We make crop-care machinery and sell it through rural dealers. Growers with steep, wet or small fields ask them for a six-rotor drone that sprays crops.

1. Volume is 150 a year. Parts and assembly should cost at most €6,500 each without batteries, with tooling spread over three years.
2. It carries 30 kg (30 L) of spray and puts out at least 5 L/min.
3. Opposite motors stand 1,850 mm apart, the class our dealers' pilots and landing pads are set up for.
4. Full thrust is twice the take-off weight.
5. Ready to fly, without liquid, it weighs at most 32 kg, so that two people can lift it.
6. One charge gives nine minutes in the air, taking off full and spraying the load out. The supply is 51.8 V nominal, to suit the dealers' chargers.
7. For transport it stands in a pickup bed, within 1,400 x 1,400 mm and 1,150 mm high. One person makes it ready without tools.
8. A gloved user fills the tank, takes it out for rinsing and changes batteries, all without tools.
9. It lands with a full tank on hard stubble at 1 m/s without lasting damage.
10. It works up to 40 °C, in rain and in its own spray. Spilt liquid must not collect in it.
11. The pilot needs a forward picture, a steadied inspection camera, height over the crop, and position and heading by satellite.
12. Dealers replace a damaged arm or leg with hand tools.

We have machining, sheet-metal and assembly shops. Our regular suppliers do casting, forging, plastics and rubber moulding, tube work, composites, printing, coatings and circuit boards.

**Design reasoning**

**What a full tank does to the structure**

1. **Design weight.** I estimate 36.4 kg without liquid, over the 32 kg wanted. I therefore size everything for 66 kg at take-off.
   - Full thrust is 2 × 66 × 9.81 / 6 = 216 N a rotor.
   - A side arm's root lies 640 mm inside its rotor and sees 216 × 0.64 = 138 N m.
   - Each of four legs stands on 66 × 9.81 / 4 = 162 N.

**A tank that leaves through the roof**

2. **Tank in a central well.** The load stays on the centre line as it empties. Two side tanks would need two outlets and could empty unevenly. One tank slung below the frame would be about 510 mm tall at this diameter, with some 150 mm left under it, so it could not be drawn out downward. Mine is 284 mm across, runs through the frame and lifts out of the canopy.

3. **Room round the tank.** Rotomoulded HDPE suits the chemicals and needs only a cheap mould, but holds about 1%, or 2.8 mm on the diameter. From 20 to 40 °C it grows another 0.9 mm. The canopy's opening is 290 mm, so 6 mm is there for both. Spills run down the well and out through holes in the spun seat. A tank 1% small also loses 3% of its volume, or 0.9 L, so the cone stands 20 mm higher than 30 L would ask for, which adds 1 L. The HDPE is left uncoloured to show the level, and each tank is marked at a measured 30 L.

4. **Two flat plates as frame.** A moulded carbon shell would be lighter, but its tools weigh on the cost aim at 150 a year. I take two laser-cut 2 mm plates of 6061-T6, 48 mm apart. The root moment becomes 138 / 0.050 = 2.8 kN in each plate, or 0.7 kN on each of four M4 screws. Eight tie rods hang the tank from both plates, and four ribs lead its weight toward the legs.

**Arms that thrust holds shut**

5. **Fold downward.** Folded sideways, a motor would lie 457 mm along a side of 468 mm, in the next arm's joint. Folded down, each arm hangs beside the body. The pin lies 32 mm below the arm's axis, so thrust presses the two butt faces together. The pin takes 216 × 0.4655 / 0.055 = 1.8 kN, which is 30 MPa on its 6 x 10 mm bronze bush.

6. **Latch on top.** On the ground it bears the arm's weight, and in a hard landing about 4.2 times that with a full tank, or 7.6 times with an empty one, before the legs yield, for which its pins have still to be worked out. A lever and link close with the knee 3 mm past the line of their end pins. An eccentric knee pin sets the preload, and a leaf spring holds the lever shut. There is no damper, so the user lowers the arm by hand. An arm let slip could crush fingers at the fold, so each needs a damper. Its force, stroke and anchors have to be worked out from the arm's weight.

7. **Carbon tube.** The arms need 3.7 m of 40 x 2 mm tube. Carbon weighs 1.3 kg and aluminium would weigh 2.4 kg, so the mass target decides.

**Six rotors without gearboxes**

8. **Propellers.** Neighbouring shafts are 925 mm apart. Folding propellers of 864 mm leave 61 mm between tips.

9. **Direct drive.** Hover torque is estimated at 3.95 N m and doubles with thrust to 7.9 N m. The motor gives 4.5 N m steadily and 8 N m at peak, a thin margin. At 100 rpm/V it has 5,180 rpm unloaded, against about 4,200 rpm at full thrust. Two 6001 bearings carry the shaft, and a washer at its lower end passes the 216 N to the lower one.

10. **Two packs of 14 Ah.** They balance each other at nose and tail, and each drops on to a plug-in socket. Loaded hover is estimated at 152 A, which one pack's 250 A fuse can bear. Full thrust takes about 480 A, or 240 A a pack, and is limited to two seconds.

**Spray, feet and sight**

11. **Nozzles under the tank.** Nozzles below the motors would need hoses through the arms' folds. Two bars under the seat carry four tips of 1.5 L/min at 3 bar. That takes 0.0001 m³/s × 300,000 Pa = 30 W of a 60 W pump.

12. **Skids.** Each is one bent 25 x 2 mm tube. On sliding feet, 162 N at 0.27 m gives 57 MPa on its 770 mm³ section. With yield at 240 MPa, it bends for good at about 4.2 times standing load.

13. **Sensors.** Two heading antennas on the side arms stand 844 mm apart, which gives a long base for heading. A satellite receiver stands on a mast, a radar looks down and a camera sits in the nose. The bought inspection gimbal hangs on four silicone balls. Its 0.2 kg camera, even 20 mm off balance, needs 0.04 N m; pan gives 0.15 and tilt 0.1 N m.

14. **Cables and hoses.** Each pack feeds both distribution boards, and each board feeds three pods, each through its own 100 A fuse. Leads run inside the arms, over nylon liners at the fold, with slack in the outer tube. A 12 mm hose feeds the pump; 8 mm hose goes on through the flow meter to the rear bar and then the front one.

**Making, at 150 a year**

- Plates, flange, trays, fins and lids: laser-cut flat.
- Band panels, ribs, clips and pump bracket: laser-cut and bent, with open flanges.
- Frame posts, rods and stay: turned bar, threaded at both ends. Well posts have a plain bore, for the long screws into the tie rods.
- Fold halves and pod clamps: sawn from extruded sections, then milled. Both fold halves share one section.
- Roots, hubs, pod housings, latch levers and leg sockets: milled.
- Motor bases and bells: turned, then milled. Shafts are ground for the bearings.
- Canopy: vacuum-formed ASA with 3° of draft on its skirt.
- Well shell: rolled and welded. Seat: spun.
- Filler neck, cap and outlet: turned HDPE.
- Pack guides, fin sleeves and lamp lenses: injection-moulded with draft. Skid collars: moulded rubber.
- Antenna and mast feet: printed PA12.
- Flux rings, knee pins and tank nut: turned. Latch links, foam pads and seals: laser-cut. Latch catches: laser-cut and bent. Spray bars: sawn and drilled.
- Bought: tubes, blades, stators, magnets, controllers, bearings, packs, pump, nozzles, gimbal and electronics.

**Assembly**

1. Build roots, leg sockets, panels, ribs, posts and boards on the bottom plate, then close it with the top plate.
2. Hang the tie rods, well, flange, seat with bars, trays and gimbal.
3. Clamp in the skids, then fit pack guides and electronics.
4. Build the motors and pods, rivet the arms, and pin folds and latches. Fit the propellers.
5. Close the canopy, lower in the tank, turn its nut, snap on the hose elbow and drop in the packs.

For service, four screws free the canopy once tank and packs are out and the mast's lead is unplugged. An arm comes off at its fold screw and knee pin, after its leads are unplugged at the board under the canopy. A skid comes off at its pinch screws.

**Check against the brief**

1. Cost: not costed. Parts, assembly and tooling spread over 3 × 150 = 450 machines have to be quoted before release. Flat plates, bought tube and the shared fold section serve it.
2. 30 L: met. A tank at the small end of its moulding tolerance holds 31 × 0.97 = 30.1 L below its neck. One at the large end takes 31 × 1.03 = 31.9 L, so each is filled only to its mark. Flow: 6 L/min nominal, to be tested, as is the spray's spread from nozzles so close to the middle.
3. Motor spacing: met, 1,850 mm.
4. Thrust: missed by a little on paper, and to be tested; it uses 7.9 of the motor's 8 N m, which at 100 rpm/V takes about 83 A in the motor, against the controller's 80 A. That gives 2 × 80 / 83 = 1.93 times the weight, so the pods need 100 A controllers and stronger motors, and room for both: 1 kg more in legs and dampers already asks for 7.9 × 67 / 66 = 8.02 N m. Motors a quarter longer would themselves add 6 × 0.51 × 0.25 = 0.8 kg, so motors, controllers, housings and packs have to be sized together with the legs and dampers.
5. Mass: missed, an estimated 36.4 kg against 32. Metal plates, ribs and stout legs add to it. No cheap change sheds 4.4 kg, so I ask the buyer: may it be lifted without its 8.8 kg of packs, at 27.6 kg plus what the changes asked for here add?
6. Nine minutes: to be tested. 0.8 × 28 Ah / 152 A gives 8.8 min if the load never fell; spraying lightens it. Voltage: met, 51.8 V.
7. Transport: met in size, about 1,225 mm wide, 1,120 mm long and 1,050 mm high. It folds by hand, but safe folding is missed without dampers.
8. Tank and packs without tools: met by hand nut, snap-on elbow and thumb latches; gloves to be tried.
9. Landing: missed, as there is no margin. The legs are estimated to yield near 1 m/s, and nothing ties the skids together. Ties would stop the spreading that softens the touchdown, so stronger legs that still spring must be worked out and drop-tested; they add mass.
10. Heat: the tank's fit is met at 40 °C; motors, controllers and packs are to be tested there. Rain, its own spray and drainage: to be tested, once a coating is chosen for the distribution boards, which stand bare in a vented bay.
11. Pilot's sensors: met.
12. Repair with hand tools: met for skids and for arms outboard of the fold. It is met for the short stub inboard too: this is riveted, but is changed together with its root and fold half, which four M4 screws in each plate hold. At front and rear the lower four also hold a leg, so the frame is propped up first. An arm that has shorted its supply lead also blows its fuse, which is soldered on: the board is then changed too, and the top plate has to be unscrewed for it, cut free of the well's sealant and sealed again, a much longer job.

Each controller limits its pod's current, but none stops a short in its own supply lead. That is left to the pod's 100 A fuse on the board. It bears the 480 / 6 = 80 A of full thrust, and blows before the packs' 250 A fuses, which share the current of a short between them. That it breaks a short fed by two full packs is to be tested.

The dampers, the stronger motors with their controllers, the stronger legs and the boards' coating are not in the model below yet; all of them, the sums for the latch pins, the quotes and the buyer's answer on mass hold up its release.

design.py (build123d, millimetres) builds the pieces and their assembly, and ends with product, the parts list, where each made piece names the folder of its shop programs. Part 1 of 4:

FILE: design.py
"""Six-rotor crop sprayer: 1,850 mm wheelbase, 30 kg load, arms that fold down."""
import functools
import math
from collections import defaultdict, namedtuple

from build123d import *


# ---------------------------------------------------------------- layout
# Heights count from the plane of the arms; the nose points to -y.
ARM_PLANE = 690
ROTOR_R = 925
ARM_ANGLES = range(0, 360, 60)
SEAM_R = 468  # where the arms fold
ROTOR_TURNS = (-3, 0, 0, 3, 0, 0)

# ---------------------------------------------------------------- centre frame
PLATE_T, BAY_H = 2, 48
BAY = BAY_H / 2
DECK = BAY + PLATE_T
NOSE_HALF, NOSE_Y, SIDE_X, ROOT_FACE_HALF = 87, 352, 285, 30
COS30 = math.cos(math.radians(30))
CORNER_R = NOSE_HALF / 2 + NOSE_Y * COS30  # the face that carries a front or rear arm
FRAME_CORNER = (CORNER_R / 2 + ROOT_FACE_HALF * COS30, CORNER_R * COS30 - ROOT_FACE_HALF / 2)
FRAME_QUARTER = [(SIDE_X, ROOT_FACE_HALF), FRAME_CORNER, (NOSE_HALF, NOSE_Y)]
LOOM_AT, LOOM_D, LOOM_BORE = (122, 128), 20, 16  # cable ways through both plates, with their grommets
PACK_LOOM_AT = (60, 205)  # the packs' leads come up through the plates here
SERVICE_WINDOW, SERVICE_Y = (60, 56), 58  # two over each distribution board; the spine between them backs the arm's root
BAY_DRAINS, DRAIN_D = [(245, 38), (225, 100), (205, 145), (185, 190), (88, 238), (25, 175)], 6  # in each quarter of the bottom plate
POST_D, WELL_POST_BORE, PILLAR_CHAMFER = 8, 6, 0.4  # posts between the plates
BAND_T, BAND_R, BAND_FLANGE, BAND_SETBACK, BAND_SCREW_IN, BAND_MITRE = 1.5, 1.5, 14, 1, 8, 10
SIDE_PANEL_L, CHEEK_PANEL_L, NOSE_PANEL_L, TAIL_PANEL_L = 268, 73, 171, 85
SIDE_PANEL_SCREWS, SIDE_PANEL_TOP_SCREWS, CHEEK_PANEL_SCREWS, NOSE_PANEL_SCREWS = (-112, -38, 38, 112), (-24, 24), (-20, 16), (-69, -24, 24, 69)
# Four ribs between the plates carry the tank's weight from its tie rods to the legs
BAY_RIB_ENDS, BAY_RIB_L, BAY_RIB_SCREWS = [(107, 113), (127, 277)], 164, (-68, 0, 68)
CLINCH_HOLE = 4.2  # for a self-clinching nut M3
VENT_SLOT, VENT_PITCH, VENT_COUNT = (3, 26), 7, 6
CAMERA_SCREW_Z, CAMERA_LEAD_D = 13, 6

# ---------------------------------------------------------------- canopy
CANOPY_QUARTER = [(284.5, 42), (200, 262), (87, 354)]
CANOPY_SHOULDER, CANOPY_TOP, CANOPY_WALL, CANOPY_DRAFT, CANOPY_EDGE_R = 63, 125, 2, 3, 4
CANOPY_ROOF_RUN = (112, 110, 140, 167)  # how far the side, flank, cheek and nose facets lean in
CANOPY_HOLE_R, CANOPY_GAP = 145, 0.3
GRIP_QUARTER = [(100, 257, 20), (122, 304, 16), (82, 338, 10)]  # the pocket at each end, which a pack drops through
GRIP_FLOOR, GRIP_DRAFT, GRIP_RIM_R, GRIP_LIP = 56, 4, 4.5, 1
GROMMET_AT, GROMMET_D = (80, -142), 10
CLIP_T, CLIP_R, CLIP_W, CLIP_FOOT, CLIP_H, CLIP_SCREW_IN, CLIP_SCREW_Z = 2, 2, 18, 24, 20, 16, 13

# ---------------------------------------------------------------- arm root and tubes (x runs outward along the arm)
BORE_D, TUBE_D, TUBE_ID, SLEEVE_R = 40, 39.95, 36, 23
ROOT_BLOCK = (32, 52)  # length and width between the plates
ROOT_FLANGE_T, ROOT_FLANGE_W, ROOT_FLANGE_Z, ROOT_FLANGE_R = 6, 58, (-35, 31), 10
ROOT_END, ROOT_TUBE_STOP, ROOT_RIVET_X, ROOT_LUG_HALF, ROOT_BLEND = 34, -20, 20, 8, 6.5
ROOT_PINCH_X = (14, 27)
ROOT_SCREWS = [(x, y) for x in (-7, -26) for y in (-19.5, 19.5)]
LUG_Z, PINCH_Z, SLIT = -35, -29.5, 1.5
RIVET_HOLE, RIVET_SEAT = 4.1, 17.6

# ---------------------------------------------------------------- fold joint (x = 0 at the seam)
INNER_L, OUTER_L, FOLD_STOP = 60, 64, 12
RIB_HALF, CREST_HALF, LAND = 11, 5, 23.5
RIB_DEPTH, CREST_H = 48, 40  # the profile that both halves are cut from
PIVOT, BUSH_D, TONGUE_R, FORK_GAP, FORK_END = (-8.5, -32), 8, 8, 10.2, -35
STOP_REACH, STOP_TIP_R = (11.8, 21), 3  # the folded arm's heel lands on the fork's teeth between these distances from the pivot
LINER_BORE, LINER_L = 32, 11.5  # the leads bend over nylon
INNER_PINCH_X, OUTER_PINCH_X, INNER_RIVET_X, OUTER_RIVET_X = (-55.5, -46), (49, 58.5), -46, 44
SAW_R, SAW_Z, INNER_SAW_X, OUTER_SAW_X = 25, -41, -42, 46
FOLD_RANGE, BLEND, SEAM_CHAMFER = 90, 4.5, 1
LEVER_PIN, KNEE_PIN, LINK_PIN = (-6, 35), (68, 28.5), (16, 34)  # the knee lies past dead centre
LEVER_L, LINK_L = math.dist(LEVER_PIN, KNEE_PIN), math.dist(LINK_PIN, KNEE_PIN)
LEVER_SLOPE = math.degrees(math.atan2(LEVER_PIN[1] - KNEE_PIN[1], KNEE_PIN[0] - LEVER_PIN[0]))
LINK_SLOPE = math.degrees(math.atan2(LINK_PIN[1] - KNEE_PIN[1], KNEE_PIN[0] - LINK_PIN[0]))
FOLDED_SPAN = math.dist(LEVER_PIN, (PIVOT[0] + LINK_PIN[1] - PIVOT[1], PIVOT[1] - LINK_PIN[0] + PIVOT[0]))
KNEE_RANGE = math.degrees(math.acos((LEVER_L**2 + LINK_L**2 - FOLDED_SPAN**2) / (2 * LEVER_L * LINK_L))) + LINK_SLOPE - LEVER_SLOPE - 0.01
LATCH_SQUEEZE = 0.05  # degrees that the arm is strained by as the knee goes through dead centre
# The knee pin is an eccentric: it is turned until the lever shuts with 20 N at its toe, and locked by its nut; drawn at mid throw
KNEE_THROW, KNEE_JOURNAL, KNEE_CAM, KNEE_STUD, KNEE_EYE_R = 0.4, 7, 6, 4, 5
KNEE_HEAD_D, KNEE_HEAD_FLATS, KNEE_HEAD_Z, KNEE_JOURNAL_Z, KNEE_END, KNEE_THREAD_L = 9, 7, (0.3, 3.3), -5.5, -22.5, 6.5
LEVER_W, LEVER_SLOT, LEVER_WEB, LEVER_TOP, LEVER_TAIL, LEVER_TOE_R = 16, 10.4, 6, 8, 101, 1.5
LEVER_TOE_Z = (TUBE_D / 2 + LEVER_TOE_R - LEVER_PIN[1] + LEVER_TAIL * math.sin(math.radians(LEVER_SLOPE))) / math.cos(math.radians(LEVER_SLOPE))
LEVER_SLOT_END, LEVER_SLOT_R = LEVER_L + 8, 3.2
LINK_T, LINK_W, LINK_SLOT, LINK_SLOT_Z, EYE_R = 4, 8, 4.2, 28.5, 4.5
# Safety catch: a leaf spring on the crest snaps over a peg on the lever's cheek, and a thumb frees it
PEG_AT, PEG_D, PEG_H, PEG_PLAY = (41, 4.5), 3.5, 1.2, 0.35
CATCH_T, CATCH_R, CATCH_W, CATCH_GAP, CATCH_SEAT, CATCH_TOP, CATCH_PITCH = 0.4, 2, 14, 0.15, 24.5, 41, 7
CATCH_TAB, CATCH_FLARE, CATCH_SWING = 6, 40, 8
PIN_PRESS, PIN_RUN, REAM_OVER = 3.98, 4.03, 0.03

# ---------------------------------------------------------------- motor pod (origin: where the shaft's axis meets the arm's)
CLAMP_X, CLAMP_LUG_X, CLAMP_LUG_HALF = (-53, 42), (-48, 28), 6
CLAMP_PINCH_X, CLAMP_WINDOW_X, CLAMP_WINDOW = (-42, -10, 22), (-31, 17), (7, 28)
CLAMP_RIVET_X, CLAMP_SIGHT_X, LENS_SCREW_X = 3, -14, 36.5
CLAMP_RECESS, CLAMP_NOTCH = (6.5, 2), (14, 4)  # for the pinch screws' heads, and in the saddle over each window
SADDLE_HALF, SADDLE_Z, SADDLE_CHAMFER = 30, (20, 23), 6
TUBE_END = 29
LEAD_X, LEAD_WAY_D = 16, 24  # the leads rise here into the housing, through a notch that is open at the tube's end
LID_T, LID_DRAIN_X, LID_DRAIN_D = 1.5, -70, 3
BOX_X, BOX_Z, BOX_WALL, BOX_DECK, BOX_CHAMFER, BOX_NOSE = (-95, 40), (SADDLE_Z[1] + LID_T, 48), 2, 3, 14, 4
HUMP_X, HUMP_TOP = -62, 59
BOX_SCREWS, LID_SCREW = [(x, y) for x in (-44, 31) for y in (-26.5, 26.5)], (-90, 0)
MOTOR_SCREWS = [(x, y) for x in (-15.5, 15.5) for y in (-15.5, 15.5)]
ESC_X, ESC_Z, ESC_SCREWS = (-84, -20), (26, 39), [(-69, -21.5), (-69, 21.5)]  # the controller leaves the motor's screws free
PHASE_X, PHASE_D, PHASE_LEAD_D, PHASE_LEADS = -29, 11, 3, [(-2.4, 0), (1.2, -2.1), (1.2, 2.1)]
# The inside of the motor
PILOT_D, PILOT_Z, BASE_SEAT_R, BASE_RIM = 34, 46, 34, (52, 55, 58)
BASE_WELL, BASE_VENTS, BASE_VENT_R, BASE_VENT_W = (18, 39, 54), 18, (41.5, 45.5), 8  # the well drains into the vents
BEARING = (12, 28, 8)
BEARING_Z = (50, 72)
STATOR_D, STATOR_Z, STATOR_BORE, STATOR_SLOTS, MAGNETS = 96, (64, 80), 34, 36, 42
RING_R, RING_Z = (51, 52.5), (60, 84)
BELL_CEILING, BELL_RIM_Z, BELL_TOP, BELL_FLAT_R, BELL_SPIGOT = 90.5, 92.5, 96.5, 20, (49, 81.5)
BELL_VENTS, BELL_VENT_Z, BELL_VENT_H, BELL_VENT_R, BELL_VENT_AT = 12, 86, 4, 12.5, 59.5
SHAFT_END, SHAFT_COLLAR_D, SHAFT_NOSE_D, HUB_PILOT = BEARING_Z[0] + 0.3, 16, 10, 2.5
SPACER_BORE, SPACER_L, END_WASHER = 12.1, BEARING_Z[1] - BEARING_Z[0] - BEARING[2], (5.3, 15, 1.2)
HUB_L, HUB_W, HUB_T, HUB_POST_D, BLADE_PIVOT = 96, 34, 3, 10, 32
HUB_SCREWS = [(x, y) for x in (-9.5, 9.5) for y in (-9.5, 9.5)]
WASHER_T, BLADE_ROOT_T, BLADE_ROOT_R, HUB_CAP_T, HUB_TAB = 2, 8, 15, 4, (4, 8)
WAVE_GAP, HUB_SEAT = 1.5, 2  # room for the wave washer that brakes a blade, and how far a post enters the cap
WAVE_D, WAVE_T, WAVE_BITE = (10.5, 20), 0.5, 0.2  # 2.3 high when free: it presses with 90 N, and has 1 mm of travel left
HUB_STACK = 2 * WASHER_T + BLADE_ROOT_T + WAVE_GAP
BLADE_Z = BELL_TOP + HUB_T + WASHER_T + BLADE_ROOT_T / 2
# Blade sections from the pivot outward: x, leading edge, trailing edge, thickness, pitch angle, height
BLADE = [(20, 14, -14, 7, 0, 0), (36, 15, -15, 8, 7, 0), (62, 23, -26, 8, 17, 0), (92, 28, -41, 7.5, 20, 1), (118, 28, -44, 7, 18, 2), (170, 23, -35, 5.5, 14, 2),
         (240, 19, -25, 4, 11, 1), (310, 16, -19, 3, 9, -1), (365, 14, -15, 2.4, 8, -3), (390, 9, -12, 1.8, 7, -4), (400, 1, -7, 1, 7, -4)]
LAMP_BOARD_D, LAMP_BOARD_T, LAMP_PLUG_X = 39, 1.6, 8
LENS_SPIGOT_X, LENS_FLANGE, LENS_TIP, LENS_TAB = TUBE_END + LAMP_BOARD_T, (23.5, 45), 63, (22, 42)

# ---------------------------------------------------------------- tank and carrier
SHELL_R, SHELL_T, FLANGE_R, FLANGE_T, FLANGE_Z = 146, 0.8, 176, 3, -278
# The shell rises through both plates and is sealed to the canopy, so that spills run down the well and out through the seat
SHELL_TOP, WELL_SEAL, SEAL_SQUEEZE = CANOPY_TOP - CANOPY_WALL - 1, (8, 6), 1.6
ROD_D, TIE_ROD_R, TIE_RODS = 10, 152, 8
TIE_ROD_L = -DECK - FLANGE_Z - FLANGE_T
SEAT_T, SEAT_R, SEAT_FLAT_R, SEAT_Z, SEAT_KNEE_Z, SEAT_BEND, SEAT_RIM_R, SEAT_HOLE_D = 1.5, 139, 100, -311, -302, 4.5, 158, 31
SEAT_DRAINS = [(-60, 0), (60, 0), (0, -40), (0, 40)]
HEEL_DRAINS, HEEL_DRAIN_R = 4, 132  # across the ring on which the tank stands, so that the well drains past it
TANK_R, TANK_WALL, TANK_BOTTOM, TANK_FOOT_R, TANK_HEEL_R = 128, 2.5, SEAT_Z + 4, 136, 8
# The tank holds 31 L below its neck, so that one moulded 1% small still takes 30 L, and lifts out through the canopy; its well leaves it 3 mm all round for moulding and heat
TANK_BELLY_R, TANK_BELLY_Z, TANK_SHOULDER_Z = 142, -268, 114
TANK_BAND, NECK_R, NECK_Z, TANK_TOP = (130, 136, 172), 40, 292, 330
TANK_GRIP, TANK_GRIP_Z, TANK_GRIP_FLOOR, TANK_TURN = (60, 24), 200, 84, -60
FILLER_HOLE, FILLER_D, FILLER_H, FILLER_THREAD = 62, 84, 12, (56, 4)  # spin-welded neck, M56 x 4, whose flange keeps the sleeve on
CAP_D, CAP_RIM, CAP_H, CAP_BAR_W, CAP_THREAD_L, GASKET_D, GASKET_T, CAP_VENT_D = 70, 4, 16, 14, 12, 66, 2, 5  # inside the sleeve
OUTLET_HOLE, OUTLET_FLANGE_D, OUTLET_THREAD, OUTLET_END, OUTLET_PORT = 25, 50, (30, 2), SEAT_Z - 15, 16
NUT_D, NUT_H = 50, 10
SLEEVE_Z, SLEEVE_STEP_Z, SLEEVE_OUT_R, SLEEVE_IN_R, SLEEVE_RIB, SLEEVE_RIB_Z = (295, 360), 348, 47, 43.6, 1.5, (328.9, 319)
STRIP_T, STRIP_W, STRIP_Z = 5, 22, 296.4  # foam laid round the neck between the sleeve's ribs, which the sleeve squeezes and grips by
EAR_T, EAR_END, EAR_Z, FIN_T, FIN_SCREWS = 3, 60, (297, 346), 1.5, [(54.5, 304), (54.5, 340)]
FIN = [(44, 300), (56, 296), (124, 206, 2), (127, 209, 2), (127, 355, 3), (119, 355, 4), (111, 349, 6), (48, 349), (48, 346), (44, 346)]
TRAY_RODS, TRAY_Z, TRAY_HALF, TRAY_Y = [(x, y) for x in (-48, 48) for y in (253, 333)], -168, 78, (244, 344)
TRAY_ROD_L = -DECK - TRAY_Z
DAMPERS, GIMBAL_Y, GIMBAL_PLATE_Z, GIMBAL_PAN_Z, GIMBAL_TILT_Z, GIMBAL_BALL_R = [(x, y) for x in (-36, 36) for y in (-20, 20)], 295, -190, -222, -290, 38
WHIP_X, RADAR_SCREWS, METER_AT, METER_SCREWS = 167, [(-22, -167), (22, -167)], (-10, 172, -298), [(-22, 167), (2, 167)]
PUMP_AT, PUMP_SIZE, PUMP_SCREWS = (112, 198, -275), (44, 84, 60), [(196, -294), (228, -294)]
SUCTION_D, HOSE_D, PORT_WALL, PORT_GRIP = 12, 8, 2.5, 8  # push-in ports for 12 x 8 and 8 x 6 hose, ISO 14743
BRACKET_T, BRACKET_R, BRACKET_X, BRACKET_Y, BRACKET_DROP, BRACKET_SCREWS = 4, 4, 44, (140, 182, 238), -303, [(54, 158), (74, 149)]
STAY_AT, STAY_L = (70, 226), TIE_ROD_L - BRACKET_T  # ties the bracket's free end to the frame
BAR_L, BAR_SECTION, BAR_Y, BAR_BORE, BAR_PORT_X, BAR_SCREWS = 150, (25, 15), 65, 8, -45, [(-25, 8.5), (25, 8.5)]
BAR_Z = SEAT_Z - SEAT_T - BAR_SECTION[1] / 2
NOZZLE_OUT, NOZZLE_DROP = 14, 20  # the fans point down and lie across the line of flight, inside the skids

# ---------------------------------------------------------------- landing gear
LEG_D, LEG_WALL, LEG_BEND_R, LEG_R = 25, 2, 50, 296
LEG_AT = (LEG_R / 2, LEG_R * COS30)  # in line with the front and rear arms
SOCKET_T, SOCKET_L, SOCKET_R, SOCKET_LUG = 9, 56, 15.5, (26, 6)
SOCKET_FLANGE = (LEG_R - CORNER_R + 0.5, SOCKET_LUG[0], ROOT_BLOCK[1] / 2)  # reaches under the arm's root, which takes the leg's moment into both plates
SOCKET_PINCH = [(21.5, -30), (21.5, -48)]
COLLAR_R, COLLAR_L, COLLAR_RIBS, COLLAR_Y = 21, 40, 4, 300
KNEE_Z, TRACK_HALF, FOOT_Y, ARCH_Y, ARCH_H = -122, 414, (445, 250), 150, 92
FOOT_Z = COLLAR_R - ARM_PLANE
ARCH_X = TRACK_HALF - ARCH_H * (TRACK_HALF - LEG_AT[0]) / (KNEE_Z - FOOT_Z)
SKID_HALF = [(LEG_AT[0], LEG_AT[1], -DECK), (LEG_AT[0], LEG_AT[1], KNEE_Z), (TRACK_HALF, FOOT_Y[0], FOOT_Z), (TRACK_HALF, FOOT_Y[1], FOOT_Z), (ARCH_X, ARCH_Y, FOOT_Z + ARCH_H)]
SKID = SKID_HALF + [(x, -y, z) for x, y, z in reversed(SKID_HALF)]

# ---------------------------------------------------------------- electrics
# A pack drops through the pocket at each end of the canopy, and stands on its tray and socket
BATTERY, BATTERY_R, BATTERY_Y, PAD, PAD_X, PAD_SQUEEZE = (196, 66, 228), 14, 293, (14, 50, 5), 64, 1.5
BATTERY_Z = TRAY_Z + PAD[2] - PAD_SQUEEZE
BATTERY_TOP, BATTERY_FACE = BATTERY_Z + BATTERY[2], BATTERY[1] / 2
PACK_LATCH_HALF, PACK_LATCH_T, PACK_LATCH_ROOT, PACK_LATCH_TOP, PACK_BARB, PACK_LATCH_SWING = 15, 2.2, DECK + 2, 71, 3, 6
DOCK_HALF, DOCK_Y, DOCK_TOP, DOCK_NOSE, DOCK_SCREWS = 26, (-47, -7), TRAY_Z + 20, (40, 14, 14), [(-16, -27), (16, -27)]  # from the pack's middle
GUIDE_PLAY, GUIDE_WALL, GUIDE_DRAFT, GUIDE_TOP, GUIDE_FLANGE = 1, 2.8, 0.5, 51, (4, 2)  # play and wall at the top; the draft leaves 1.5 at the foot
GUIDE_POST, GUIDE_BOSS_D, GUIDE_SEAL_T = (110, 300), 8.5, 5
BOARD_X, BOARD, BOARD_T, SPACER_H = 203, (88, 130), 2, 5  # distribution boards in the side bays
BOARD_SCREWS = [(x, y) for x in (-39, 39) for y in (-60, 60)]
BOARD_TOP = -BAY + SPACER_H + BOARD_T
# Power sockets: the middle between the pins, and the way that the mouth faces
PACK_INLETS, POWER_SOCKETS = {"J1": (-20, -40, -90), "J2": (-20, 40, 90)}, {"J3": (18, -40, -90), "J4": (0, 0, 0), "J5": (18, 40, 90)}
SIGNAL_SOCKETS = {"J6": (38, -40), "J7": (0, -22), "J8": (38, 40)}
POD_FUSES, FUSE_BODY = [(22, -23), (-16, 0), (22, 23)], (8, 16, 7)  # one in the supply of each pod, beside its socket
LOOM_SOCKET, OUTLET_SOCKET, VH_PITCH, VH_PIN_HOLE = (0, 22), (-36, 14), 3.96, 1.7
XT90_PITCH, XT90_PIN_HOLE, XT90_BODY = 10.9, 3.8, (42, 21, 11)
INLET_PITCH, INLET_PIN_HOLE, INLET_BODY = 14, 6, (46, 28, 14)
CONTROLLER_AT, RECEIVER_AT, POWER_MODULE_AT = (-168, -170), (168, 170), (-168, 170)  # on the top plate
CONTROLLER, MODULE, MODULE_PAD = (50, 76, 22), (44, 60, 16), (40, 56, 3)
LINK_BOX_AT, LINK_BOX_TURN, LINK_BOX_SCREWS = (276, -88), -18, [(-32, -32), (-32, 32)]
POST_X, POST_TOP, SADDLE_WALL, COAX_HOLE = -46, 52, 4, 5
MAST_AT, MAST_D, MAST_FOOT_TOP, MAST_Z, PUCK_D, PUCK_TOP = (24, -10), 6, 70, (45, 200), 70, 225
PRINT_PLAY = 0.4

X, Y, Z = Vector(1, 0, 0), Vector(0, 1, 0), Vector(0, 0, 1)
LOW = (Align.CENTER, Align.CENTER, Align.MIN)
PITCH = {3: 0.5, 4: 0.7, 5: 0.8, 6: 1}
CLEAR = {3: 3.4, 4: 4.5, 5: 5.5, 6: 6.6}


# ================================================================ drawing aids
Bore = namedtuple("Bore", "at along d depth blind pitch ream", defaults=(False, 0, False))


def tapped(at, along, d, depth, blind=True, pitch=None):
    return Bore(at, along, d, depth, blind, pitch or PITCH[d])


def reamed(at, along, d, depth):
    return Bore(at, along, d, depth, ream=True)


def drill(holes):
    """Cuts the holes into the piece that is being built; a blind thread has three pitches of core hole under it."""
    cutters = []
    for h in holes:
        mouth = Plane(h.at, z_dir=h.along)
        cutters.append(Solid.make_cylinder(h.d / 2, h.depth, mouth))
        if h.blind and h.pitch:
            cutters[-1] += Solid.make_cylinder((h.d - h.pitch) / 2, h.depth + 3 * h.pitch, mouth)
    add(cutters, mode=Mode.SUBTRACT)


def outline(corners):
    """A face from its corners (x, y) or (x, y, radius)."""
    with BuildSketch() as sketch:
        Polygon(*[c[:2] for c in corners], align=None)
        for x, y, radius in (c for c in corners if len(c) == 3 and c[2]):
            fillet(sketch.vertices().sort_by_distance((x, y, 0))[0], radius)
    return sketch.face()


def belt(circles):
    """The face inside a line that runs anticlockwise round circles (x, y, radius); a negative radius is a hollow."""
    runs = []
    for (x0, y0, r0), (x1, y1, r1) in zip(circles, circles[1:] + circles[:1]):
        way = math.atan2(y1 - y0, x1 - x0) + math.asin((r0 - r1) / math.hypot(x1 - x0, y1 - y0))
        out = Vector(math.sin(way), -math.cos(way))
        runs.append((Vector(x0, y0) + out * r0, Vector(x1, y1) + out * r1))
    edges = []
    for (a, b), (c, _) in zip(runs, runs[1:] + runs[:1]):
        edges.append(Edge.make_line(a, b))
        if (c - b).length > 1e-6:
            edges.append(Edge.make_tangent_arc(b, (b - a).normalized(), c))
    return Face(Wire(edges))


def across(face, half, mode=Mode.ADD):
    """Extrudes an (x, z) outline to both sides of y = 0."""
    extrude(Plane.XZ * face, half, both=True, mode=mode)


def turned(corners, mode=Mode.ADD):
    """Revolves an (r, z) outline about z."""
    revolve(Plane.XZ * outline(corners), Axis.Z, mode=mode)


def rod(start, way, d, length, mode=Mode.ADD):
    add(Solid.make_cylinder(d / 2, length, Plane(start, z_dir=way)), mode=mode)


def block(xs, ys, zs, radius=0, mode=Mode.ADD):
    corners = [(xs[0], ys[0]), (xs[1], ys[0]), (xs[1], ys[1]), (xs[0], ys[1])]
    extrude(Plane.XY.offset(zs[0]) * outline([(*c, radius) for c in corners]), zs[1] - zs[0], dir=Z, mode=mode)


def both(half):
    return (-half, half)


def quartered(corners):
    """All corners of an outline that is symmetric both ways, from those of its first quarter."""
    half = corners + [(-c[0], *c[1:]) for c in reversed(corners)]
    return half + [(c[0], -c[1], *c[2:]) for c in reversed(half)]


def four(x, y):
    return quartered([(x, y)])


def flat(at, spot):
    """Where a spot of a placed piece lies in the plan."""
    return tuple((at * Pos(*spot)).position)[:2]


def strip(corners, t, r):
    """The section of a bent sheet, from the corners of its right-hand face; r is the inside radius."""
    points = [Vector(c) for c in corners]
    ways = [(b - a).normalized() for a, b in zip(points, points[1:])]
    right, left = [], []
    for p, a, b in zip(points, ways[:1] + ways, ways + ways[-1:]):
        q, turn = p + Z.cross(a + b) * (t / (1 + a.dot(b))), a.cross(b).Z
        radii = (0, 0) if abs(turn) < 1e-6 else (r + t, r) if turn > 0 else (r, r + t)
        right.append((p.X, p.Y, radii[0]))
        left.append((q.X, q.Y, radii[1]))
    return outline(right + left[::-1])


# ================================================================ where things stand on the frame
def is_side(angle):
    return angle % 180 == 0


def root_at(angle):
    return Rot(0, 0, angle) * Pos(SIDE_X if is_side(angle) else CORNER_R, 0)


def seam_at(angle):
    return Rot(0, 0, angle) * Pos(SEAM_R, 0)


def on_edge(a, b, along=None, inset=0):
    """On the edge from a to b of an anticlockwise outline: x runs along the edge, y points inward."""
    a, b = Vector(a), Vector(b)
    return Plane(a, x_dir=b - a, z_dir=Z).location * Pos((b - a).length / 2 if along is None else along, inset)


FRAME, CANOPY = quartered(FRAME_QUARTER), quartered(CANOPY_QUARTER)
FRAME_EDGES, CANOPY_EDGES = list(zip(FRAME, FRAME[1:] + FRAME[:1])), list(zip(CANOPY, CANOPY[1:] + CANOPY[:1]))
CHEEK_EDGE = math.dist(*FRAME_EDGES[1])
CHEEK_MIDDLE = CHEEK_PANEL_L / 2 + 1.3
SIDE_PANELS = [on_edge(*FRAME_EDGES[k], inset=BAND_SETBACK) for k in (0, 4, 6, 10)]
NOSE_PANELS = [on_edge(*FRAME_EDGES[k], inset=BAND_SETBACK) for k in (8, 2)]
TAIL_MIDDLE = (NOSE_PANEL_L - TAIL_PANEL_L) / 2  # the band's two ends meet in a seam at the tail
TAIL_PANELS = [NOSE_PANELS[1] * Rot(0, turn, 0) * Pos(TAIL_MIDDLE, 0) for turn in (0, 180)]
# A cheek panel's +x end lies at the nose corner; every second one is turned over for that
CHEEK_PANELS = [on_edge(*FRAME_EDGES[k], CHEEK_EDGE - CHEEK_MIDDLE, BAND_SETBACK) for k in (1, 7)] + [on_edge(*FRAME_EDGES[k], CHEEK_MIDDLE, BAND_SETBACK) * Rot(0, 180, 0) for k in (3, 9)]
BAY_RIBS = [Rot(0, 0, a) * on_edge(*ends) for a in (0, 180) for ends in (BAY_RIB_ENDS, [(-x, y) for x, y in reversed(BAY_RIB_ENDS)])]


def band_spots(*rows):
    return [flat(at, (x, BAND_SCREW_IN)) for panels, xs in rows for at in panels for x in xs]


BAND_SPOTS = band_spots((SIDE_PANELS, SIDE_PANEL_SCREWS), (NOSE_PANELS, NOSE_PANEL_SCREWS), (CHEEK_PANELS, CHEEK_PANEL_SCREWS), (BAY_RIBS, BAY_RIB_SCREWS))
BAND_TOP_SPOTS = band_spots((SIDE_PANELS, SIDE_PANEL_TOP_SCREWS), (NOSE_PANELS, NOSE_PANEL_SCREWS), (BAY_RIBS, BAY_RIB_SCREWS))
CLIPS = [on_edge(*CANOPY_EDGES[k], inset=CANOPY_WALL) for k in (0, 4, 6, 10)]
CLIP_SPOTS = [flat(at, (0, CLIP_SCREW_IN)) for at in CLIPS]
ENDS = [Rot(0, 0, a) for a in (0, 180)]  # tail and nose
GUIDE_SPOTS = four(*GUIDE_POST)
ROOT_SPOTS = [flat(root_at(a), s) for a in ARM_ANGLES for s in ROOT_SCREWS]
TIE_SPOTS = [flat(Rot(0, 0, 360 / TIE_RODS * k), (TIE_ROD_R, 0)) for k in range(TIE_RODS)]
TRAY_SPOTS = [(x, s * y) for s in (-1, 1) for x, y in TRAY_RODS]
SOCKETS = [Rot(0, 0, a + 180) * Pos(-LEG_R, 0) for a in ARM_ANGLES if not is_side(a)]
SOCKET_SCREWS = [(LEG_R - CORNER_R - x, y) for x, y in ROOT_SCREWS]
BOARDS = [Rot(0, 0, a) * Pos(BOARD_X, 0) for a in (0, 180)]
BOARD_SPOTS = [flat(at, s) for at in BOARDS for s in BOARD_SCREWS]
LINK_BOX = Pos(*LINK_BOX_AT) * Rot(0, 0, LINK_BOX_TURN)
LINK_BOX_SPOTS = [flat(LINK_BOX, s) for s in LINK_BOX_SCREWS]


def down(spots, d, top, depth):
    return [Bore((x, y, top), -Z, d, depth) for x, y in spots]


# ================================================================ centre frame
# The holes over the data link's screws let a driver through
TOP_PLATE_HOLES = (down(BAND_TOP_SPOTS, CLEAR[3], PLATE_T, PLATE_T) + down(ROOT_SPOTS + CLIP_SPOTS + GUIDE_SPOTS, CLEAR[4], PLATE_T, PLATE_T)
                   + down(TIE_SPOTS + LINK_BOX_SPOTS, CLEAR[5], PLATE_T, PLATE_T))
BOTTOM_PLATE_HOLES = (down(BAND_SPOTS + BOARD_SPOTS + LINK_BOX_SPOTS, CLEAR[3], PLATE_T, PLATE_T)
                      + down(ROOT_SPOTS + CLIP_SPOTS + GUIDE_SPOTS + TRAY_SPOTS + [STAY_AT], CLEAR[4], PLATE_T, PLATE_T)
                      + down(TIE_SPOTS, CLEAR[5], PLATE_T, PLATE_T) + down([spot for at in BAY_DRAINS for spot in four(*at)], DRAIN_D, PLATE_T, PLATE_T))


def pack_face(grow=0):
    """The plan of the tail's pack, grown all round."""
    return Pos(0, BATTERY_Y) * outline([(x, y, BATTERY_R + grow) for x, y in four(BATTERY[0] / 2 + grow, BATTERY_FACE + grow)])


def plate_face(pack_play, looms):
    with BuildSketch() as face:
        add(outline([(*c, 3) for c in FRAME]))
        Circle(SHELL_R + 0.2, mode=Mode.SUBTRACT)
        with PolarLocations(0, 2):
            add(pack_face(pack_play), mode=Mode.SUBTRACT)
        with Locations(*looms):
            Circle(LOOM_D / 2, mode=Mode.SUBTRACT)
    return face.face()


TOP_LOOMS, BOTTOM_LOOMS = four(*LOOM_AT) + [(x, y) for x, y in four(*PACK_LOOM_AT) if x < 0], four(*LOOM_AT) + four(*PACK_LOOM_AT)


def make_top_plate():
    with BuildPart() as plate:
        with BuildSketch():
            add(plate_face(GUIDE_PLAY + GUIDE_WALL, TOP_LOOMS))
            with Locations(*four(BOARD_X, SERVICE_Y)):
                RectangleRounded(*SERVICE_WINDOW, 20, mode=Mode.SUBTRACT)
        extrude(amount=PLATE_T)
        drill(TOP_PLATE_HOLES)
    return plate.part


def make_bottom_plate():
    with BuildPart() as plate:
        extrude(plate_face(GUIDE_PLAY + 0.7, BOTTOM_LOOMS), PLATE_T, dir=Z)
        drill(BOTTOM_PLATE_HOLES)
    return plate.part


def pillar_holes(length, thread):
    return [tapped((0, 0, 0), Z, thread, 3 * thread), tapped((0, 0, length), -Z, thread, 3 * thread)]


def pillar(d, length, thread):
    with BuildPart() as part:
        Cylinder(d / 2, length, align=LOW)
        chamfer(part.edges().filter_by(GeomType.CIRCLE), PILLAR_CHAMFER)
        drill(pillar_holes(length, thread))
    return part.part


def make_frame_post():
    return pillar(POST_D, BAY_H, 4)


def make_well_post():
    """Stands over a tie rod, so that the tank hangs from both plates."""
    return ring(WELL_POST_BORE, ROD_D, BAY_H)


def make_tie_rod():
    return pillar(ROD_D, TIE_ROD_L, 5)


def make_tray_rod():
    return pillar(ROD_D, TRAY_ROD_L, 4)


def make_pump_stay():
    return pillar(POST_D, STAY_L, 4)


BAND_SECTION = [(BAND_FLANGE, BAY), (0, BAY), (0, -BAY), (BAND_FLANGE, -BAY)]
VENT_XS = [VENT_PITCH * (k - (VENT_COUNT - 1) / 2) + 4 for k in range(VENT_COUNT)]


def band_holes(lower, upper):
    return [Bore((x, BAND_SCREW_IN, s * BAY), -s * Z, CLINCH_HOLE, BAND_T) for s, xs in ((-1, lower), (1, upper)) for x in xs]


SIDE_PANEL_HOLES, NOSE_NUT_HOLES = band_holes(SIDE_PANEL_SCREWS, SIDE_PANEL_TOP_SCREWS), band_holes(NOSE_PANEL_SCREWS, NOSE_PANEL_SCREWS)
TAIL_PANEL_SCREWS = [x - TAIL_MIDDLE for x in NOSE_PANEL_SCREWS if x > 0]
TAIL_PANEL_HOLES = band_holes(TAIL_PANEL_SCREWS, TAIL_PANEL_SCREWS)
CHEEK_PANEL_HOLES = band_holes(CHEEK_PANEL_SCREWS, CHEEK_PANEL_SCREWS)
BAY_RIB_NUT_HOLES = band_holes(BAY_RIB_SCREWS, BAY_RIB_SCREWS)
BAY_RIB_HOLES = BAY_RIB_NUT_HOLES + [Bore((0, 0, 0), Y, LOOM_D, BAND_T)]
NOSE_PANEL_HOLES = NOSE_NUT_HOLES + [Bore((0, 0, z), Y, d, BAND_T) for z, d in ((-CAMERA_SCREW_Z, CLEAR[3]), (0, CAMERA_LEAD_D), (CAMERA_SCREW_Z, CLEAR[3]))]


def band_panel(length, holes, vents=()):
    """A channel that closes the frame's side: its web looks to -y, its flanges are mitred at the corners."""
    with BuildPart() as panel:
        extrude(Plane.YZ * strip(BAND_SECTION, BAND_T, BAND_R), length / 2, both=True)
        for s in (-1, 1):
            mitre = [(s * length / 2, BAND_FLANGE - BAND_MITRE), (s * length / 2, BAND_FLANGE), (s * (length / 2 - BAND_MITRE), BAND_FLANGE)]
            extrude(outline(mitre), BAY, both=True, mode=Mode.SUBTRACT)
        if vents:
            with BuildSketch(Plane.XZ):
                with Locations(*[(x, 0) for x in vents]):
                    SlotOverall(VENT_SLOT[1], VENT_SLOT[0], rotation=90)
            extrude(amount=-BAND_T, mode=Mode.SUBTRACT)
        drill(holes)
    return panel.part


def make_side_panel():
    return band_panel(SIDE_PANEL_L, SIDE_PANEL_HOLES)


def make_nose_panel():
    return band_panel(NOSE_PANEL_L, NOSE_PANEL_HOLES)


def make_tail_panel():
    return band_panel(TAIL_PANEL_L, TAIL_PANEL_HOLES)


def make_cheek_panel():
    return band_panel(CHEEK_PANEL_L, CHEEK_PANEL_HOLES)


def make_bay_rib():
    return band_panel(BAY_RIB_L, BAY_RIB_HOLES)


def make_vent_panel():
    return band_panel(CHEEK_PANEL_L, CHEEK_PANEL_HOLES, VENT_XS)


# ================================================================ canopy
CANOPY_LEAN = math.tan(math.radians(CANOPY_DRAFT))
CANOPY_SCREWS = [at * Pos(0, 0, DECK) * Rot(90 - CANOPY_DRAFT, 0, 0) * Pos(0, CLIP_SCREW_Z, CANOPY_WALL) for at in CLIPS]
CANOPY_HOLES = [Bore(tuple(at.position), -Plane(at).z_dir, CLEAR[3], CANOPY_WALL) for at in CANOPY_SCREWS]


def grip_face(grow=0):
    """The floor of the tail's pocket, grown all round."""
    with BuildSketch() as floor:
        add(outline([*GRIP_QUARTER, *[(-x, y, r) for x, y, r in reversed(GRIP_QUARTER)]]))
        if grow:
            offset(amount=grow)
    return floor.face()


@functools.cache
def canopy_body(inset, bottom):
    """The canopy's solid form, inset from its outer face and carried down to that height."""
    runs = [CANOPY_ROOF_RUN[k] for k in (1, 2, 3, 2, 1, 0) * 2]
    with BuildPart() as core:
        block(both(SIDE_X + 20), both(NOSE_Y + 20), (bottom - 10, CANOPY_TOP - CANOPY_EDGE_R))
        for edge, run in zip(CANOPY_EDGES, runs):
            shoulder = on_edge(*edge) * Pos(0, (CANOPY_SHOULDER - DECK) * CANOPY_LEAN, CANOPY_SHOULDER)
            for slope in (90 - CANOPY_DRAFT, math.degrees(math.atan2(CANOPY_TOP - CANOPY_SHOULDER, run))):
                split(bisect_by=Plane(shoulder * Rot(slope, 0, 0)).offset(-CANOPY_EDGE_R), keep=Keep.BOTTOM)
        offset(amount=CANOPY_EDGE_R - inset, kind=Kind.ARC)
        split(bisect_by=Plane.XY.offset(bottom))
    with BuildPart() as form:
        add(core.part)
        with BuildPart(mode=Mode.PRIVATE) as pocket:
            with BuildSketch(Plane.XY.offset(GRIP_FLOOR - inset)):
                add(grip_face(inset))
            extrude(amount=CANOPY_TOP - GRIP_FLOOR, taper=-GRIP_DRAFT)
            fillet(pocket.edges().group_by(Axis.Z)[0], 3 + inset)
        with PolarLocations(0, 2):
            add(pocket.part, mode=Mode.SUBTRACT)
        fillet(form.edges(Select.NEW), GRIP_RIM_R - inset)
    return form.part


def make_canopy():
    with BuildPart() as canopy:
        add(canopy_body(0, DECK + CANOPY_GAP))
        add(canopy_body(CANOPY_WALL, DECK - 1), mode=Mode.SUBTRACT)
        with BuildSketch(Plane.XY.offset(DECK)):
            Circle(CANOPY_HOLE_R)
            with PolarLocations(0, 2):
                add(grip_face(-GRIP_LIP))
            with Locations(GROMMET_AT):
                Circle(GROMMET_D / 2)
        extrude(amount=CANOPY_TOP, mode=Mode.SUBTRACT)
        drill(CANOPY_HOLES)
    return canopy.part


CLIP_SECTION = [(CLIP_H * CANOPY_LEAN, CLIP_H), (0, 0), (CLIP_FOOT, 0)]
CLIP_TAB = Plane(Rot(90 - CANOPY_DRAFT, 0, 0) * Pos(0, CLIP_SCREW_Z))
CLIP_HOLES = [Bore((0, CLIP_SCREW_IN, CLIP_T), -Z, CLEAR[4], CLIP_T), Bore(tuple(CLIP_TAB.origin), -CLIP_TAB.z_dir, CLINCH_HOLE, CLIP_T)]


def make_canopy_clip():
    with BuildPart() as clip:
        extrude(Plane.YZ * strip(CLIP_SECTION, CLIP_T, CLIP_R), CLIP_W / 2, both=True)
        drill(CLIP_HOLES)
    return clip.part


# ================================================================ arm root, tubes and fold joint
def pinch_holes(xs, half, gap, z=PINCH_Z):
    """Pinch screws along y: clear on the -y side of the slit, tapped beyond it."""
    return ([Bore((x, -half, z), Y, CLEAR[3], half - gap / 2) for x in xs]
            + [tapped((x, half, z), -Y, 3, half - gap / 2, blind=False) for x in xs])


def side_holes(x, d=RIVET_HOLE):
    return [Bore((x, s * SLEEVE_R, 0), -s * Y, d, 4) for s in (-1, 1)]


ROOT_HOLES = ([tapped((x, y, s * BAY), -s * Z, 4, 10.5) for s in (-1, 1) for x, y in ROOT_SCREWS]
              + pinch_holes(ROOT_PINCH_X, ROOT_LUG_HALF, SLIT) + side_holes(ROOT_RIVET_X))


def lugged_ring(radius, lug_half, lug_end, blend):
    """A ring's outline with a pinch lug toward -y."""
    with BuildSketch() as sketch:
        Circle(radius)
        Rectangle(2 * lug_half, lug_end, align=(Align.CENTER, Align.MAX))
        fillet([v for v in sketch.vertices() if abs(abs(v.X) - lug_half) < 0.01 and v.Y > -radius], blend)
        fillet(sketch.vertices().group_by(Axis.Y)[0], 1.5)
    return sketch.face()


def make_arm_root():
    with BuildPart() as root:
        with BuildSketch(Plane.YZ):
            RectangleRounded(ROOT_BLOCK[1], BAY_H, 1.5)
        extrude(amount=-ROOT_BLOCK[0])
        with BuildSketch(Plane.YZ):
            with Locations((0, sum(ROOT_FLANGE_Z) / 2)):
                RectangleRounded(ROOT_FLANGE_W, ROOT_FLANGE_Z[1] - ROOT_FLANGE_Z[0], ROOT_FLANGE_R)
        extrude(amount=ROOT_FLANGE_T)
        extrude(Plane.YZ * lugged_ring(SLEEVE_R, ROOT_LUG_HALF, -LUG_Z, ROOT_BLEND), ROOT_END, dir=X)
        rod((ROOT_END, 0, 0), -X, TUBE_ID, ROOT_END + ROOT_BLOCK[0], Mode.SUBTRACT)
        rod((ROOT_END, 0, 0), -X, BORE_D, ROOT_END - ROOT_TUBE_STOP, Mode.SUBTRACT)
        lead_in((ROOT_END, 0, 0), -X, BORE_D)
        block((-ROOT_BLOCK[0], ROOT_END), both(SLIT / 2), (LUG_Z, 0), mode=Mode.SUBTRACT)
        drill(ROOT_HOLES)
    return root.part


def lead_in(at, way, d, size=0.5):
    add(Solid.make_cone(d / 2 + size, d / 2, size, Plane(at, z_dir=way)), mode=Mode.SUBTRACT)


def arm_tube(start, end, rivets, lead_hole=None, notch=None):
    """Roll-wrapped carbon tube, 40 x 2, as its maker cuts and drills it."""
    with BuildPart() as tube:
        rod((start, 0, 0), X, TUBE_D, end - start)
        rod((start, 0, 0), X, TUBE_ID, end - start, Mode.SUBTRACT)
        for x in rivets:
            rod((x, -SLEEVE_R, 0), Y, RIVET_HOLE, 2 * SLEEVE_R, Mode.SUBTRACT)
        if lead_hole:
            rod((lead_hole, 0, 0), Z, COAX_HOLE, SLEEVE_R, Mode.SUBTRACT)
        if notch:
            extrude(belt([(notch, 0, LEAD_WAY_D / 2), (end, 0, LEAD_WAY_D / 2)]), SLEEVE_R, dir=Z, mode=Mode.SUBTRACT)
    return tube.part


def inner_tube(length, lead_hole=False):
    return arm_tube(ROOT_TUBE_STOP, length - FOLD_STOP, (ROOT_RIVET_X, length + INNER_RIVET_X), lead_hole and length + POST_X)


def outer_tube(reach):
    return arm_tube(FOLD_STOP, reach + TUBE_END, (OUTER_RIVET_X, reach + CLAMP_RIVET_X), notch=reach + LEAD_X)


def fold_profile():
    """The extruded section that both halves of a fold are sawn from."""
    with BuildSketch() as section:
        Circle(SLEEVE_R)
        Rectangle(2 * RIB_HALF, RIB_DEPTH, align=(Align.CENTER, Align.MAX))
        Rectangle(2 * CREST_HALF, CREST_H, align=(Align.CENTER, Align.MIN))
        Circle(TUBE_ID / 2, mode=Mode.SUBTRACT)
    return section.face()


def stop_face(s):
    """The hollow and the tip at the ends of a stop face, which points from the pivot down and toward s * x; the two faces are a fold apart."""
    along = Vector(s * math.sin(math.radians(FOLD_RANGE / 2)), -math.cos(math.radians(FOLD_RANGE / 2)))
    off = along.cross(Z) * s
    return [(*tuple(Vector(PIVOT) + along * reach - off * r)[:2], r) for reach, r in zip(STOP_REACH, (-BLEND, STOP_TIP_R))]


def finish_fold(start, end, mouth, saw_x):
    """The bore with its shoulder for the tube, the lead-in for the liner, and the sawn slit of the clamp."""
    way = X if mouth == start else -X
    rod((start, 0, 0), X, TUBE_ID, end - start, Mode.SUBTRACT)
    rod((mouth, 0, 0), way, BORE_D, abs(mouth) - FOLD_STOP, Mode.SUBTRACT)
    lead_in((mouth, 0, 0), way, BORE_D)
    lead_in((0, 0, 0), -way, TUBE_ID, SEAM_CHAMFER)
    across(belt([(saw_x, SAW_Z, SAW_R), (mouth - way.X * SAW_R, SAW_Z, SAW_R)]), SLIT / 2, Mode.SUBTRACT)


FOLD_INNER_HOLES = (pinch_holes(INNER_PINCH_X, RIB_HALF, SLIT) + side_holes(INNER_RIVET_X) + [Bore((POST_X, 0, LAND), -Z, COAX_HOLE, 4),
                    reamed((PIVOT[0], -RIB_HALF, PIVOT[1]), Y, 6.03, 2 * RIB_HALF), reamed((LEVER_PIN[0], -CREST_HALF, LEVER_PIN[1]), Y, PIN_RUN, 2 * CREST_HALF)])
LEVER = Pos(LEVER_PIN[0], 0, LEVER_PIN[1]) * Rot(0, LEVER_SLOPE, 0)
PEG = (LEVER * Pos(PEG_AT[0], 0, PEG_AT[1])).position
CATCH_SCREWS = [(PEG.X + x, 0) for x in both(CATCH_PITCH / 2)]
FOLD_OUTER_HOLES = (pinch_holes(OUTER_PINCH_X, RIB_HALF, SLIT) + side_holes(OUTER_RIVET_X)
                    + [tapped((x, y, CATCH_SEAT), -Z, 3, CATCH_SEAT - BORE_D / 2 + 0.1, blind=False) for x, y in CATCH_SCREWS]
                    + [reamed((PIVOT[0], -CREST_HALF, PIVOT[1]), Y, BUSH_D - 0.02, 2 * CREST_HALF), reamed((LINK_PIN[0], -CREST_HALF, LINK_PIN[1]), Y, PIN_PRESS, 2 * CREST_HALF)])

def make_fold_inner():
    with BuildPart() as half:
        rod((0, 0, 0), -X, 2 * SLEEVE_R, INNER_L)
        across(outline([(-INNER_L, 0), (-INNER_L, LUG_Z), (-41, LUG_Z, 3), (-39, -LAND, BLEND), (0, -LAND), (0, 0)]), RIB_HALF)
        across(belt([(FORK_END, -SLEEVE_R, 0), (FORK_END, -LAND, 0), (FORK_END + 1, -LAND - BLEND, -BLEND), *stop_face(-1)[::-1], (*PIVOT, TONGUE_R), (0, -LAND - BLEND, 0), (0, -SLEEVE_R, 0)]), RIB_HALF)
        block((-INNER_L, 0), both(CREST_HALF), (0, LAND))
        across(belt([(-21, 0, 0), (0, 0, 0), (0, LAND + 3, 0), (*LEVER_PIN, EYE_R), (-20, LAND + BLEND, -BLEND), (-21, LAND, 0)]), CREST_HALF)
        block((FORK_END, FORK_GAP), both(FORK_GAP / 2), (-RIB_DEPTH, -LAND), BLEND, Mode.SUBTRACT)
        finish_fold(-INNER_L, 0, -INNER_L, INNER_SAW_X)
        drill(FOLD_INNER_HOLES)
    return half.part


def make_fold_outer():
    with BuildPart() as half:
        rod((0, 0, 0), X, 2 * SLEEVE_R, OUTER_L)
        across(outline([(0, 0), (0, -LAND), (41, -LAND, BLEND), (43, LUG_Z, 3), (OUTER_L, LUG_Z), (OUTER_L, 0)]), RIB_HALF)
        across(belt([(*PIVOT, TONGUE_R), *stop_face(1), (20, -LAND - BLEND, -BLEND), (21, -LAND, 0), (21, -SLEEVE_R, 0), (0, -SLEEVE_R, 0), (0, PIVOT[1] + TONGUE_R, 0)]), RIB_HALF)
        for s in (-1, 1):
            block((PIVOT[0] - TONGUE_R, 0), sorted((s * CREST_HALF, s * RIB_HALF)), (-RIB_DEPTH, -LAND), mode=Mode.SUBTRACT)
        block((0, OUTER_L), both(CREST_HALF), (0, LAND))
        across(belt([(3, 0, 0), (54, 0, 0), (54, LAND, 0), (46, CATCH_SEAT, 0), (26, CATCH_SEAT + BLEND, -BLEND), (*LINK_PIN, EYE_R), (4, LAND + BLEND, -BLEND), (3, LAND, 0)]), CREST_HALF)
        block((0, 40), both(LINK_SLOT / 2), (LINK_SLOT_Z, CREST_H), mode=Mode.SUBTRACT)
        finish_fold(0, OUTER_L, OUTER_L, OUTER_SAW_X)
        drill(FOLD_OUTER_HOLES)
    return half.part


LEVER_CHEEK = (LEVER_W - LEVER_SLOT) / 2
LEVER_HOLES = [reamed((0, -LEVER_W / 2, 0), Y, PIN_PRESS, LEVER_W), reamed((LEVER_L, -LEVER_W / 2, KNEE_THROW), Y, KNEE_JOURNAL + REAM_OVER, LEVER_CHEEK),
               reamed((LEVER_L, LEVER_W / 2, KNEE_THROW), -Y, PIN_RUN, LEVER_CHEEK)]


def make_latch_lever():
    """x runs from the lever's pin through the knee; the toe of the tail comes down on the tube, and a finger lifts it by its tab."""
    with BuildPart() as lever:
        across(belt([(0, 0, 5), (24, 0, 5), (35, -3.5, -BLEND), (LEVER_L - 12, -3.5, -BLEND), (LEVER_L, 0, KNEE_EYE_R + 0.5), (LEVER_L + 13, -5.5, -BLEND),
                     (LEVER_TAIL, LEVER_TOE_Z, LEVER_TOE_R), (LEVER_TAIL + 6, LEVER_TOE_Z + 2, 1.2), (LEVER_TAIL, LEVER_TOE_Z + 7.5, -BLEND),
                     (LEVER_L + 2, LEVER_TOP - 12, 12), (-6, LEVER_TOP - 1.5, 1.5)]), LEVER_W / 2)
        rod((PEG_AT[0], LEVER_W / 2, PEG_AT[1]), Y, PEG_D, PEG_H)
        block((-20, LEVER_SLOT_END), both(LEVER_SLOT / 2), (-20, LEVER_WEB), LEVER_SLOT_R, Mode.SUBTRACT)
        drill(LEVER_HOLES)
    return lever.part


CATCH_FACE = LEVER_W / 2 + CATCH_GAP + CATCH_T
CATCH_SECTION = [(-CREST_HALF, CATCH_SEAT), (CATCH_FACE, CATCH_SEAT), (CATCH_FACE, CATCH_TOP),
                 (CATCH_FACE + CATCH_TAB * math.sin(math.radians(CATCH_FLARE)), CATCH_TOP + CATCH_TAB * math.cos(math.radians(CATCH_FLARE)))]
CATCH_HOLES = down([(x, 0) for x in both(CATCH_PITCH / 2)], CLEAR[3], CATCH_SEAT + CATCH_T, CATCH_T) + [Bore((0, CATCH_FACE, PEG.Z), -Y, PEG_D + 2 * PEG_PLAY, CATCH_T)]


def make_latch_catch():
    """The peg of a closing lever pushes the flared tab aside, and drops into the hole."""
    with BuildPart() as catch:
        extrude(Plane.YZ * strip(CATCH_SECTION, CATCH_T, CATCH_R), CATCH_W / 2, both=True)
        drill(CATCH_HOLES)
    return catch.part


LINK_HOLES = [reamed((x, 0, LINK_T), -Z, d, LINK_T) for x, d in ((0, PIN_RUN), (LINK_L, KNEE_CAM + REAM_OVER))]


def make_latch_link():
    with BuildPart() as link:
        extrude(belt([(0, 0, LINK_W / 2), (LINK_L, 0, KNEE_EYE_R)]), LINK_T, dir=Z)
        drill(LINK_HOLES)
    return link.part


KNEE_SHOULDER = LEVER_CHEEK - LEVER_W
KNEE_PROFILE = [(KNEE_STUD / 2 - 0.5, KNEE_END), (KNEE_STUD / 2, KNEE_END + 0.5), (KNEE_STUD / 2, KNEE_SHOULDER), (KNEE_JOURNAL / 2, KNEE_SHOULDER),
                (KNEE_JOURNAL / 2, KNEE_HEAD_Z[0]), (KNEE_HEAD_D / 2, KNEE_HEAD_Z[0])]


def make_knee_pin():
    """z = 0 is the lever's near cheek; the nut draws the cam's shoulder against the far one."""
    with BuildPart() as pin:
        turned([(0, KNEE_END), *KNEE_PROFILE, (KNEE_HEAD_D / 2, KNEE_HEAD_Z[1]), (0, KNEE_HEAD_Z[1])])
        with BuildSketch(Plane.XY.offset(KNEE_SHOULDER)):
            Circle(KNEE_JOURNAL)
            with Locations((0, -KNEE_THROW)):
                Circle(KNEE_CAM / 2, mode=Mode.SUBTRACT)
        extrude(amount=KNEE_JOURNAL_Z - KNEE_SHOULDER, mode=Mode.SUBTRACT)
        for s in (-1, 1):
            block(both(KNEE_HEAD_D), sorted((s * KNEE_HEAD_FLATS / 2, s * KNEE_HEAD_D)), KNEE_HEAD_Z, mode=Mode.SUBTRACT)
    return pin.part


# ================================================================ motor pod
def clamp_profile():
    with BuildSketch() as section:
        Circle(SLEEVE_R)
        add(outline([(-SADDLE_HALF, SADDLE_Z[1]), (-SADDLE_HALF, SADDLE_Z[0]), (-15, SADDLE_Z[0], 2), (-15, 10), (15, 10), (15, SADDLE_Z[0], 2), (SADDLE_HALF, SADDLE_Z[0]), (SADDLE_HALF, SADDLE_Z[1])][::-1]))
        add(outline([(-CLAMP_LUG_HALF, 0), (-CLAMP_LUG_HALF, LUG_Z, 1.5), (CLAMP_LUG_HALF, LUG_Z, 1.5), (CLAMP_LUG_HALF, 0)]))
        Circle(BORE_D / 2, mode=Mode.SUBTRACT)
    return section.face()


CLAMP_HOLES = (pinch_holes(CLAMP_PINCH_X, CLAMP_LUG_HALF, SLIT) + side_holes(CLAMP_RIVET_X) + side_holes(CLAMP_SIGHT_X, 5)
               + [tapped((LENS_SCREW_X, s * SLEEVE_R, 0), -s * Y, 3, 3.2, blind=False) for s in (-1, 1)]
               + down(BOX_SCREWS, CLEAR[3], SADDLE_Z[1], SADDLE_Z[1] - SADDLE_Z[0]))


def make_pod_clamp():
    with BuildPart() as clamp:
        extrude(Plane.YZ.offset(CLAMP_X[0]) * clamp_profile(), CLAMP_X[1] - CLAMP_X[0], dir=X)
        for lug_end, end in zip(CLAMP_LUG_X, (CLAMP_X[0] - 9, CLAMP_X[1] + 9)):
            across(outline([(lug_end, LUG_Z - 1), (lug_end, -LAND, 3.2), (end, -LAND), (end, LUG_Z - 1)]), SLEEVE_R, Mode.SUBTRACT)
        with BuildSketch(Plane.XZ):
            with Locations(*[(x, 0) for x in CLAMP_WINDOW_X]):
                SlotOverall(CLAMP_WINDOW[1], CLAMP_WINDOW[0], rotation=90)
        extrude(amount=SLEEVE_R, both=True, mode=Mode.SUBTRACT)
        rod((LEAD_X, 0, 0), Z, LEAD_WAY_D, SADDLE_Z[1], Mode.SUBTRACT)
        with BuildSketch(Plane.XY.offset(SADDLE_Z[0])):
            with Locations(*[(x, y) for x in CLAMP_WINDOW_X for y in both(SADDLE_HALF + CLAMP_NOTCH[1])]):
                RectangleRounded(CLAMP_NOTCH[0], 4 * CLAMP_NOTCH[1], BLEND)
        extrude(amount=SADDLE_Z[1] - SADDLE_Z[0], mode=Mode.SUBTRACT)
        for s in (-1, 1):
            corner = [(CLAMP_X[1], s * (SADDLE_HALF - SADDLE_CHAMFER)), (CLAMP_X[1], s * SADDLE_HALF), (CLAMP_X[1] - SADDLE_CHAMFER, s * SADDLE_HALF)]
            extrude(Plane.XY.offset(SADDLE_Z[0]) * outline(corner), SADDLE_Z[1] - SADDLE_Z[0], dir=Z, mode=Mode.SUBTRACT)
        for x in CLAMP_PINCH_X:
            rod((x, -CLAMP_LUG_HALF, PINCH_Z), Y, *CLAMP_RECESS, Mode.SUBTRACT)
        block(CLAMP_X, both(SLIT / 2), (LUG_Z, 0), mode=Mode.SUBTRACT)
        drill(CLAMP_HOLES)
    return clamp.part


def box_face(inset=0, front=BOX_X[1], radius=3, nose=0):
    """The controller housing's plan."""
    back, side, cut = BOX_X[0] + inset, SADDLE_HALF - inset, BOX_CHAMFER - inset * 0.6
    half = [(front - inset, side - nose)] * bool(nose) + [(front - inset - nose, side), (back + cut, side), (back, side - cut)]
    return outline([(x, y, radius) for x, y in half + [(x, -y) for x, y in reversed(half)]])


def box_room():
    """The pocket for the controller, which leaves a boss at each screw."""
    with BuildSketch() as room:
        add(box_face(BOX_WALL))
        with Locations(*BOX_SCREWS, LID_SCREW):
            Circle(4, mode=Mode.SUBTRACT)
        offset(amount=-4.2)
        offset(amount=4.2)
    return room.face()
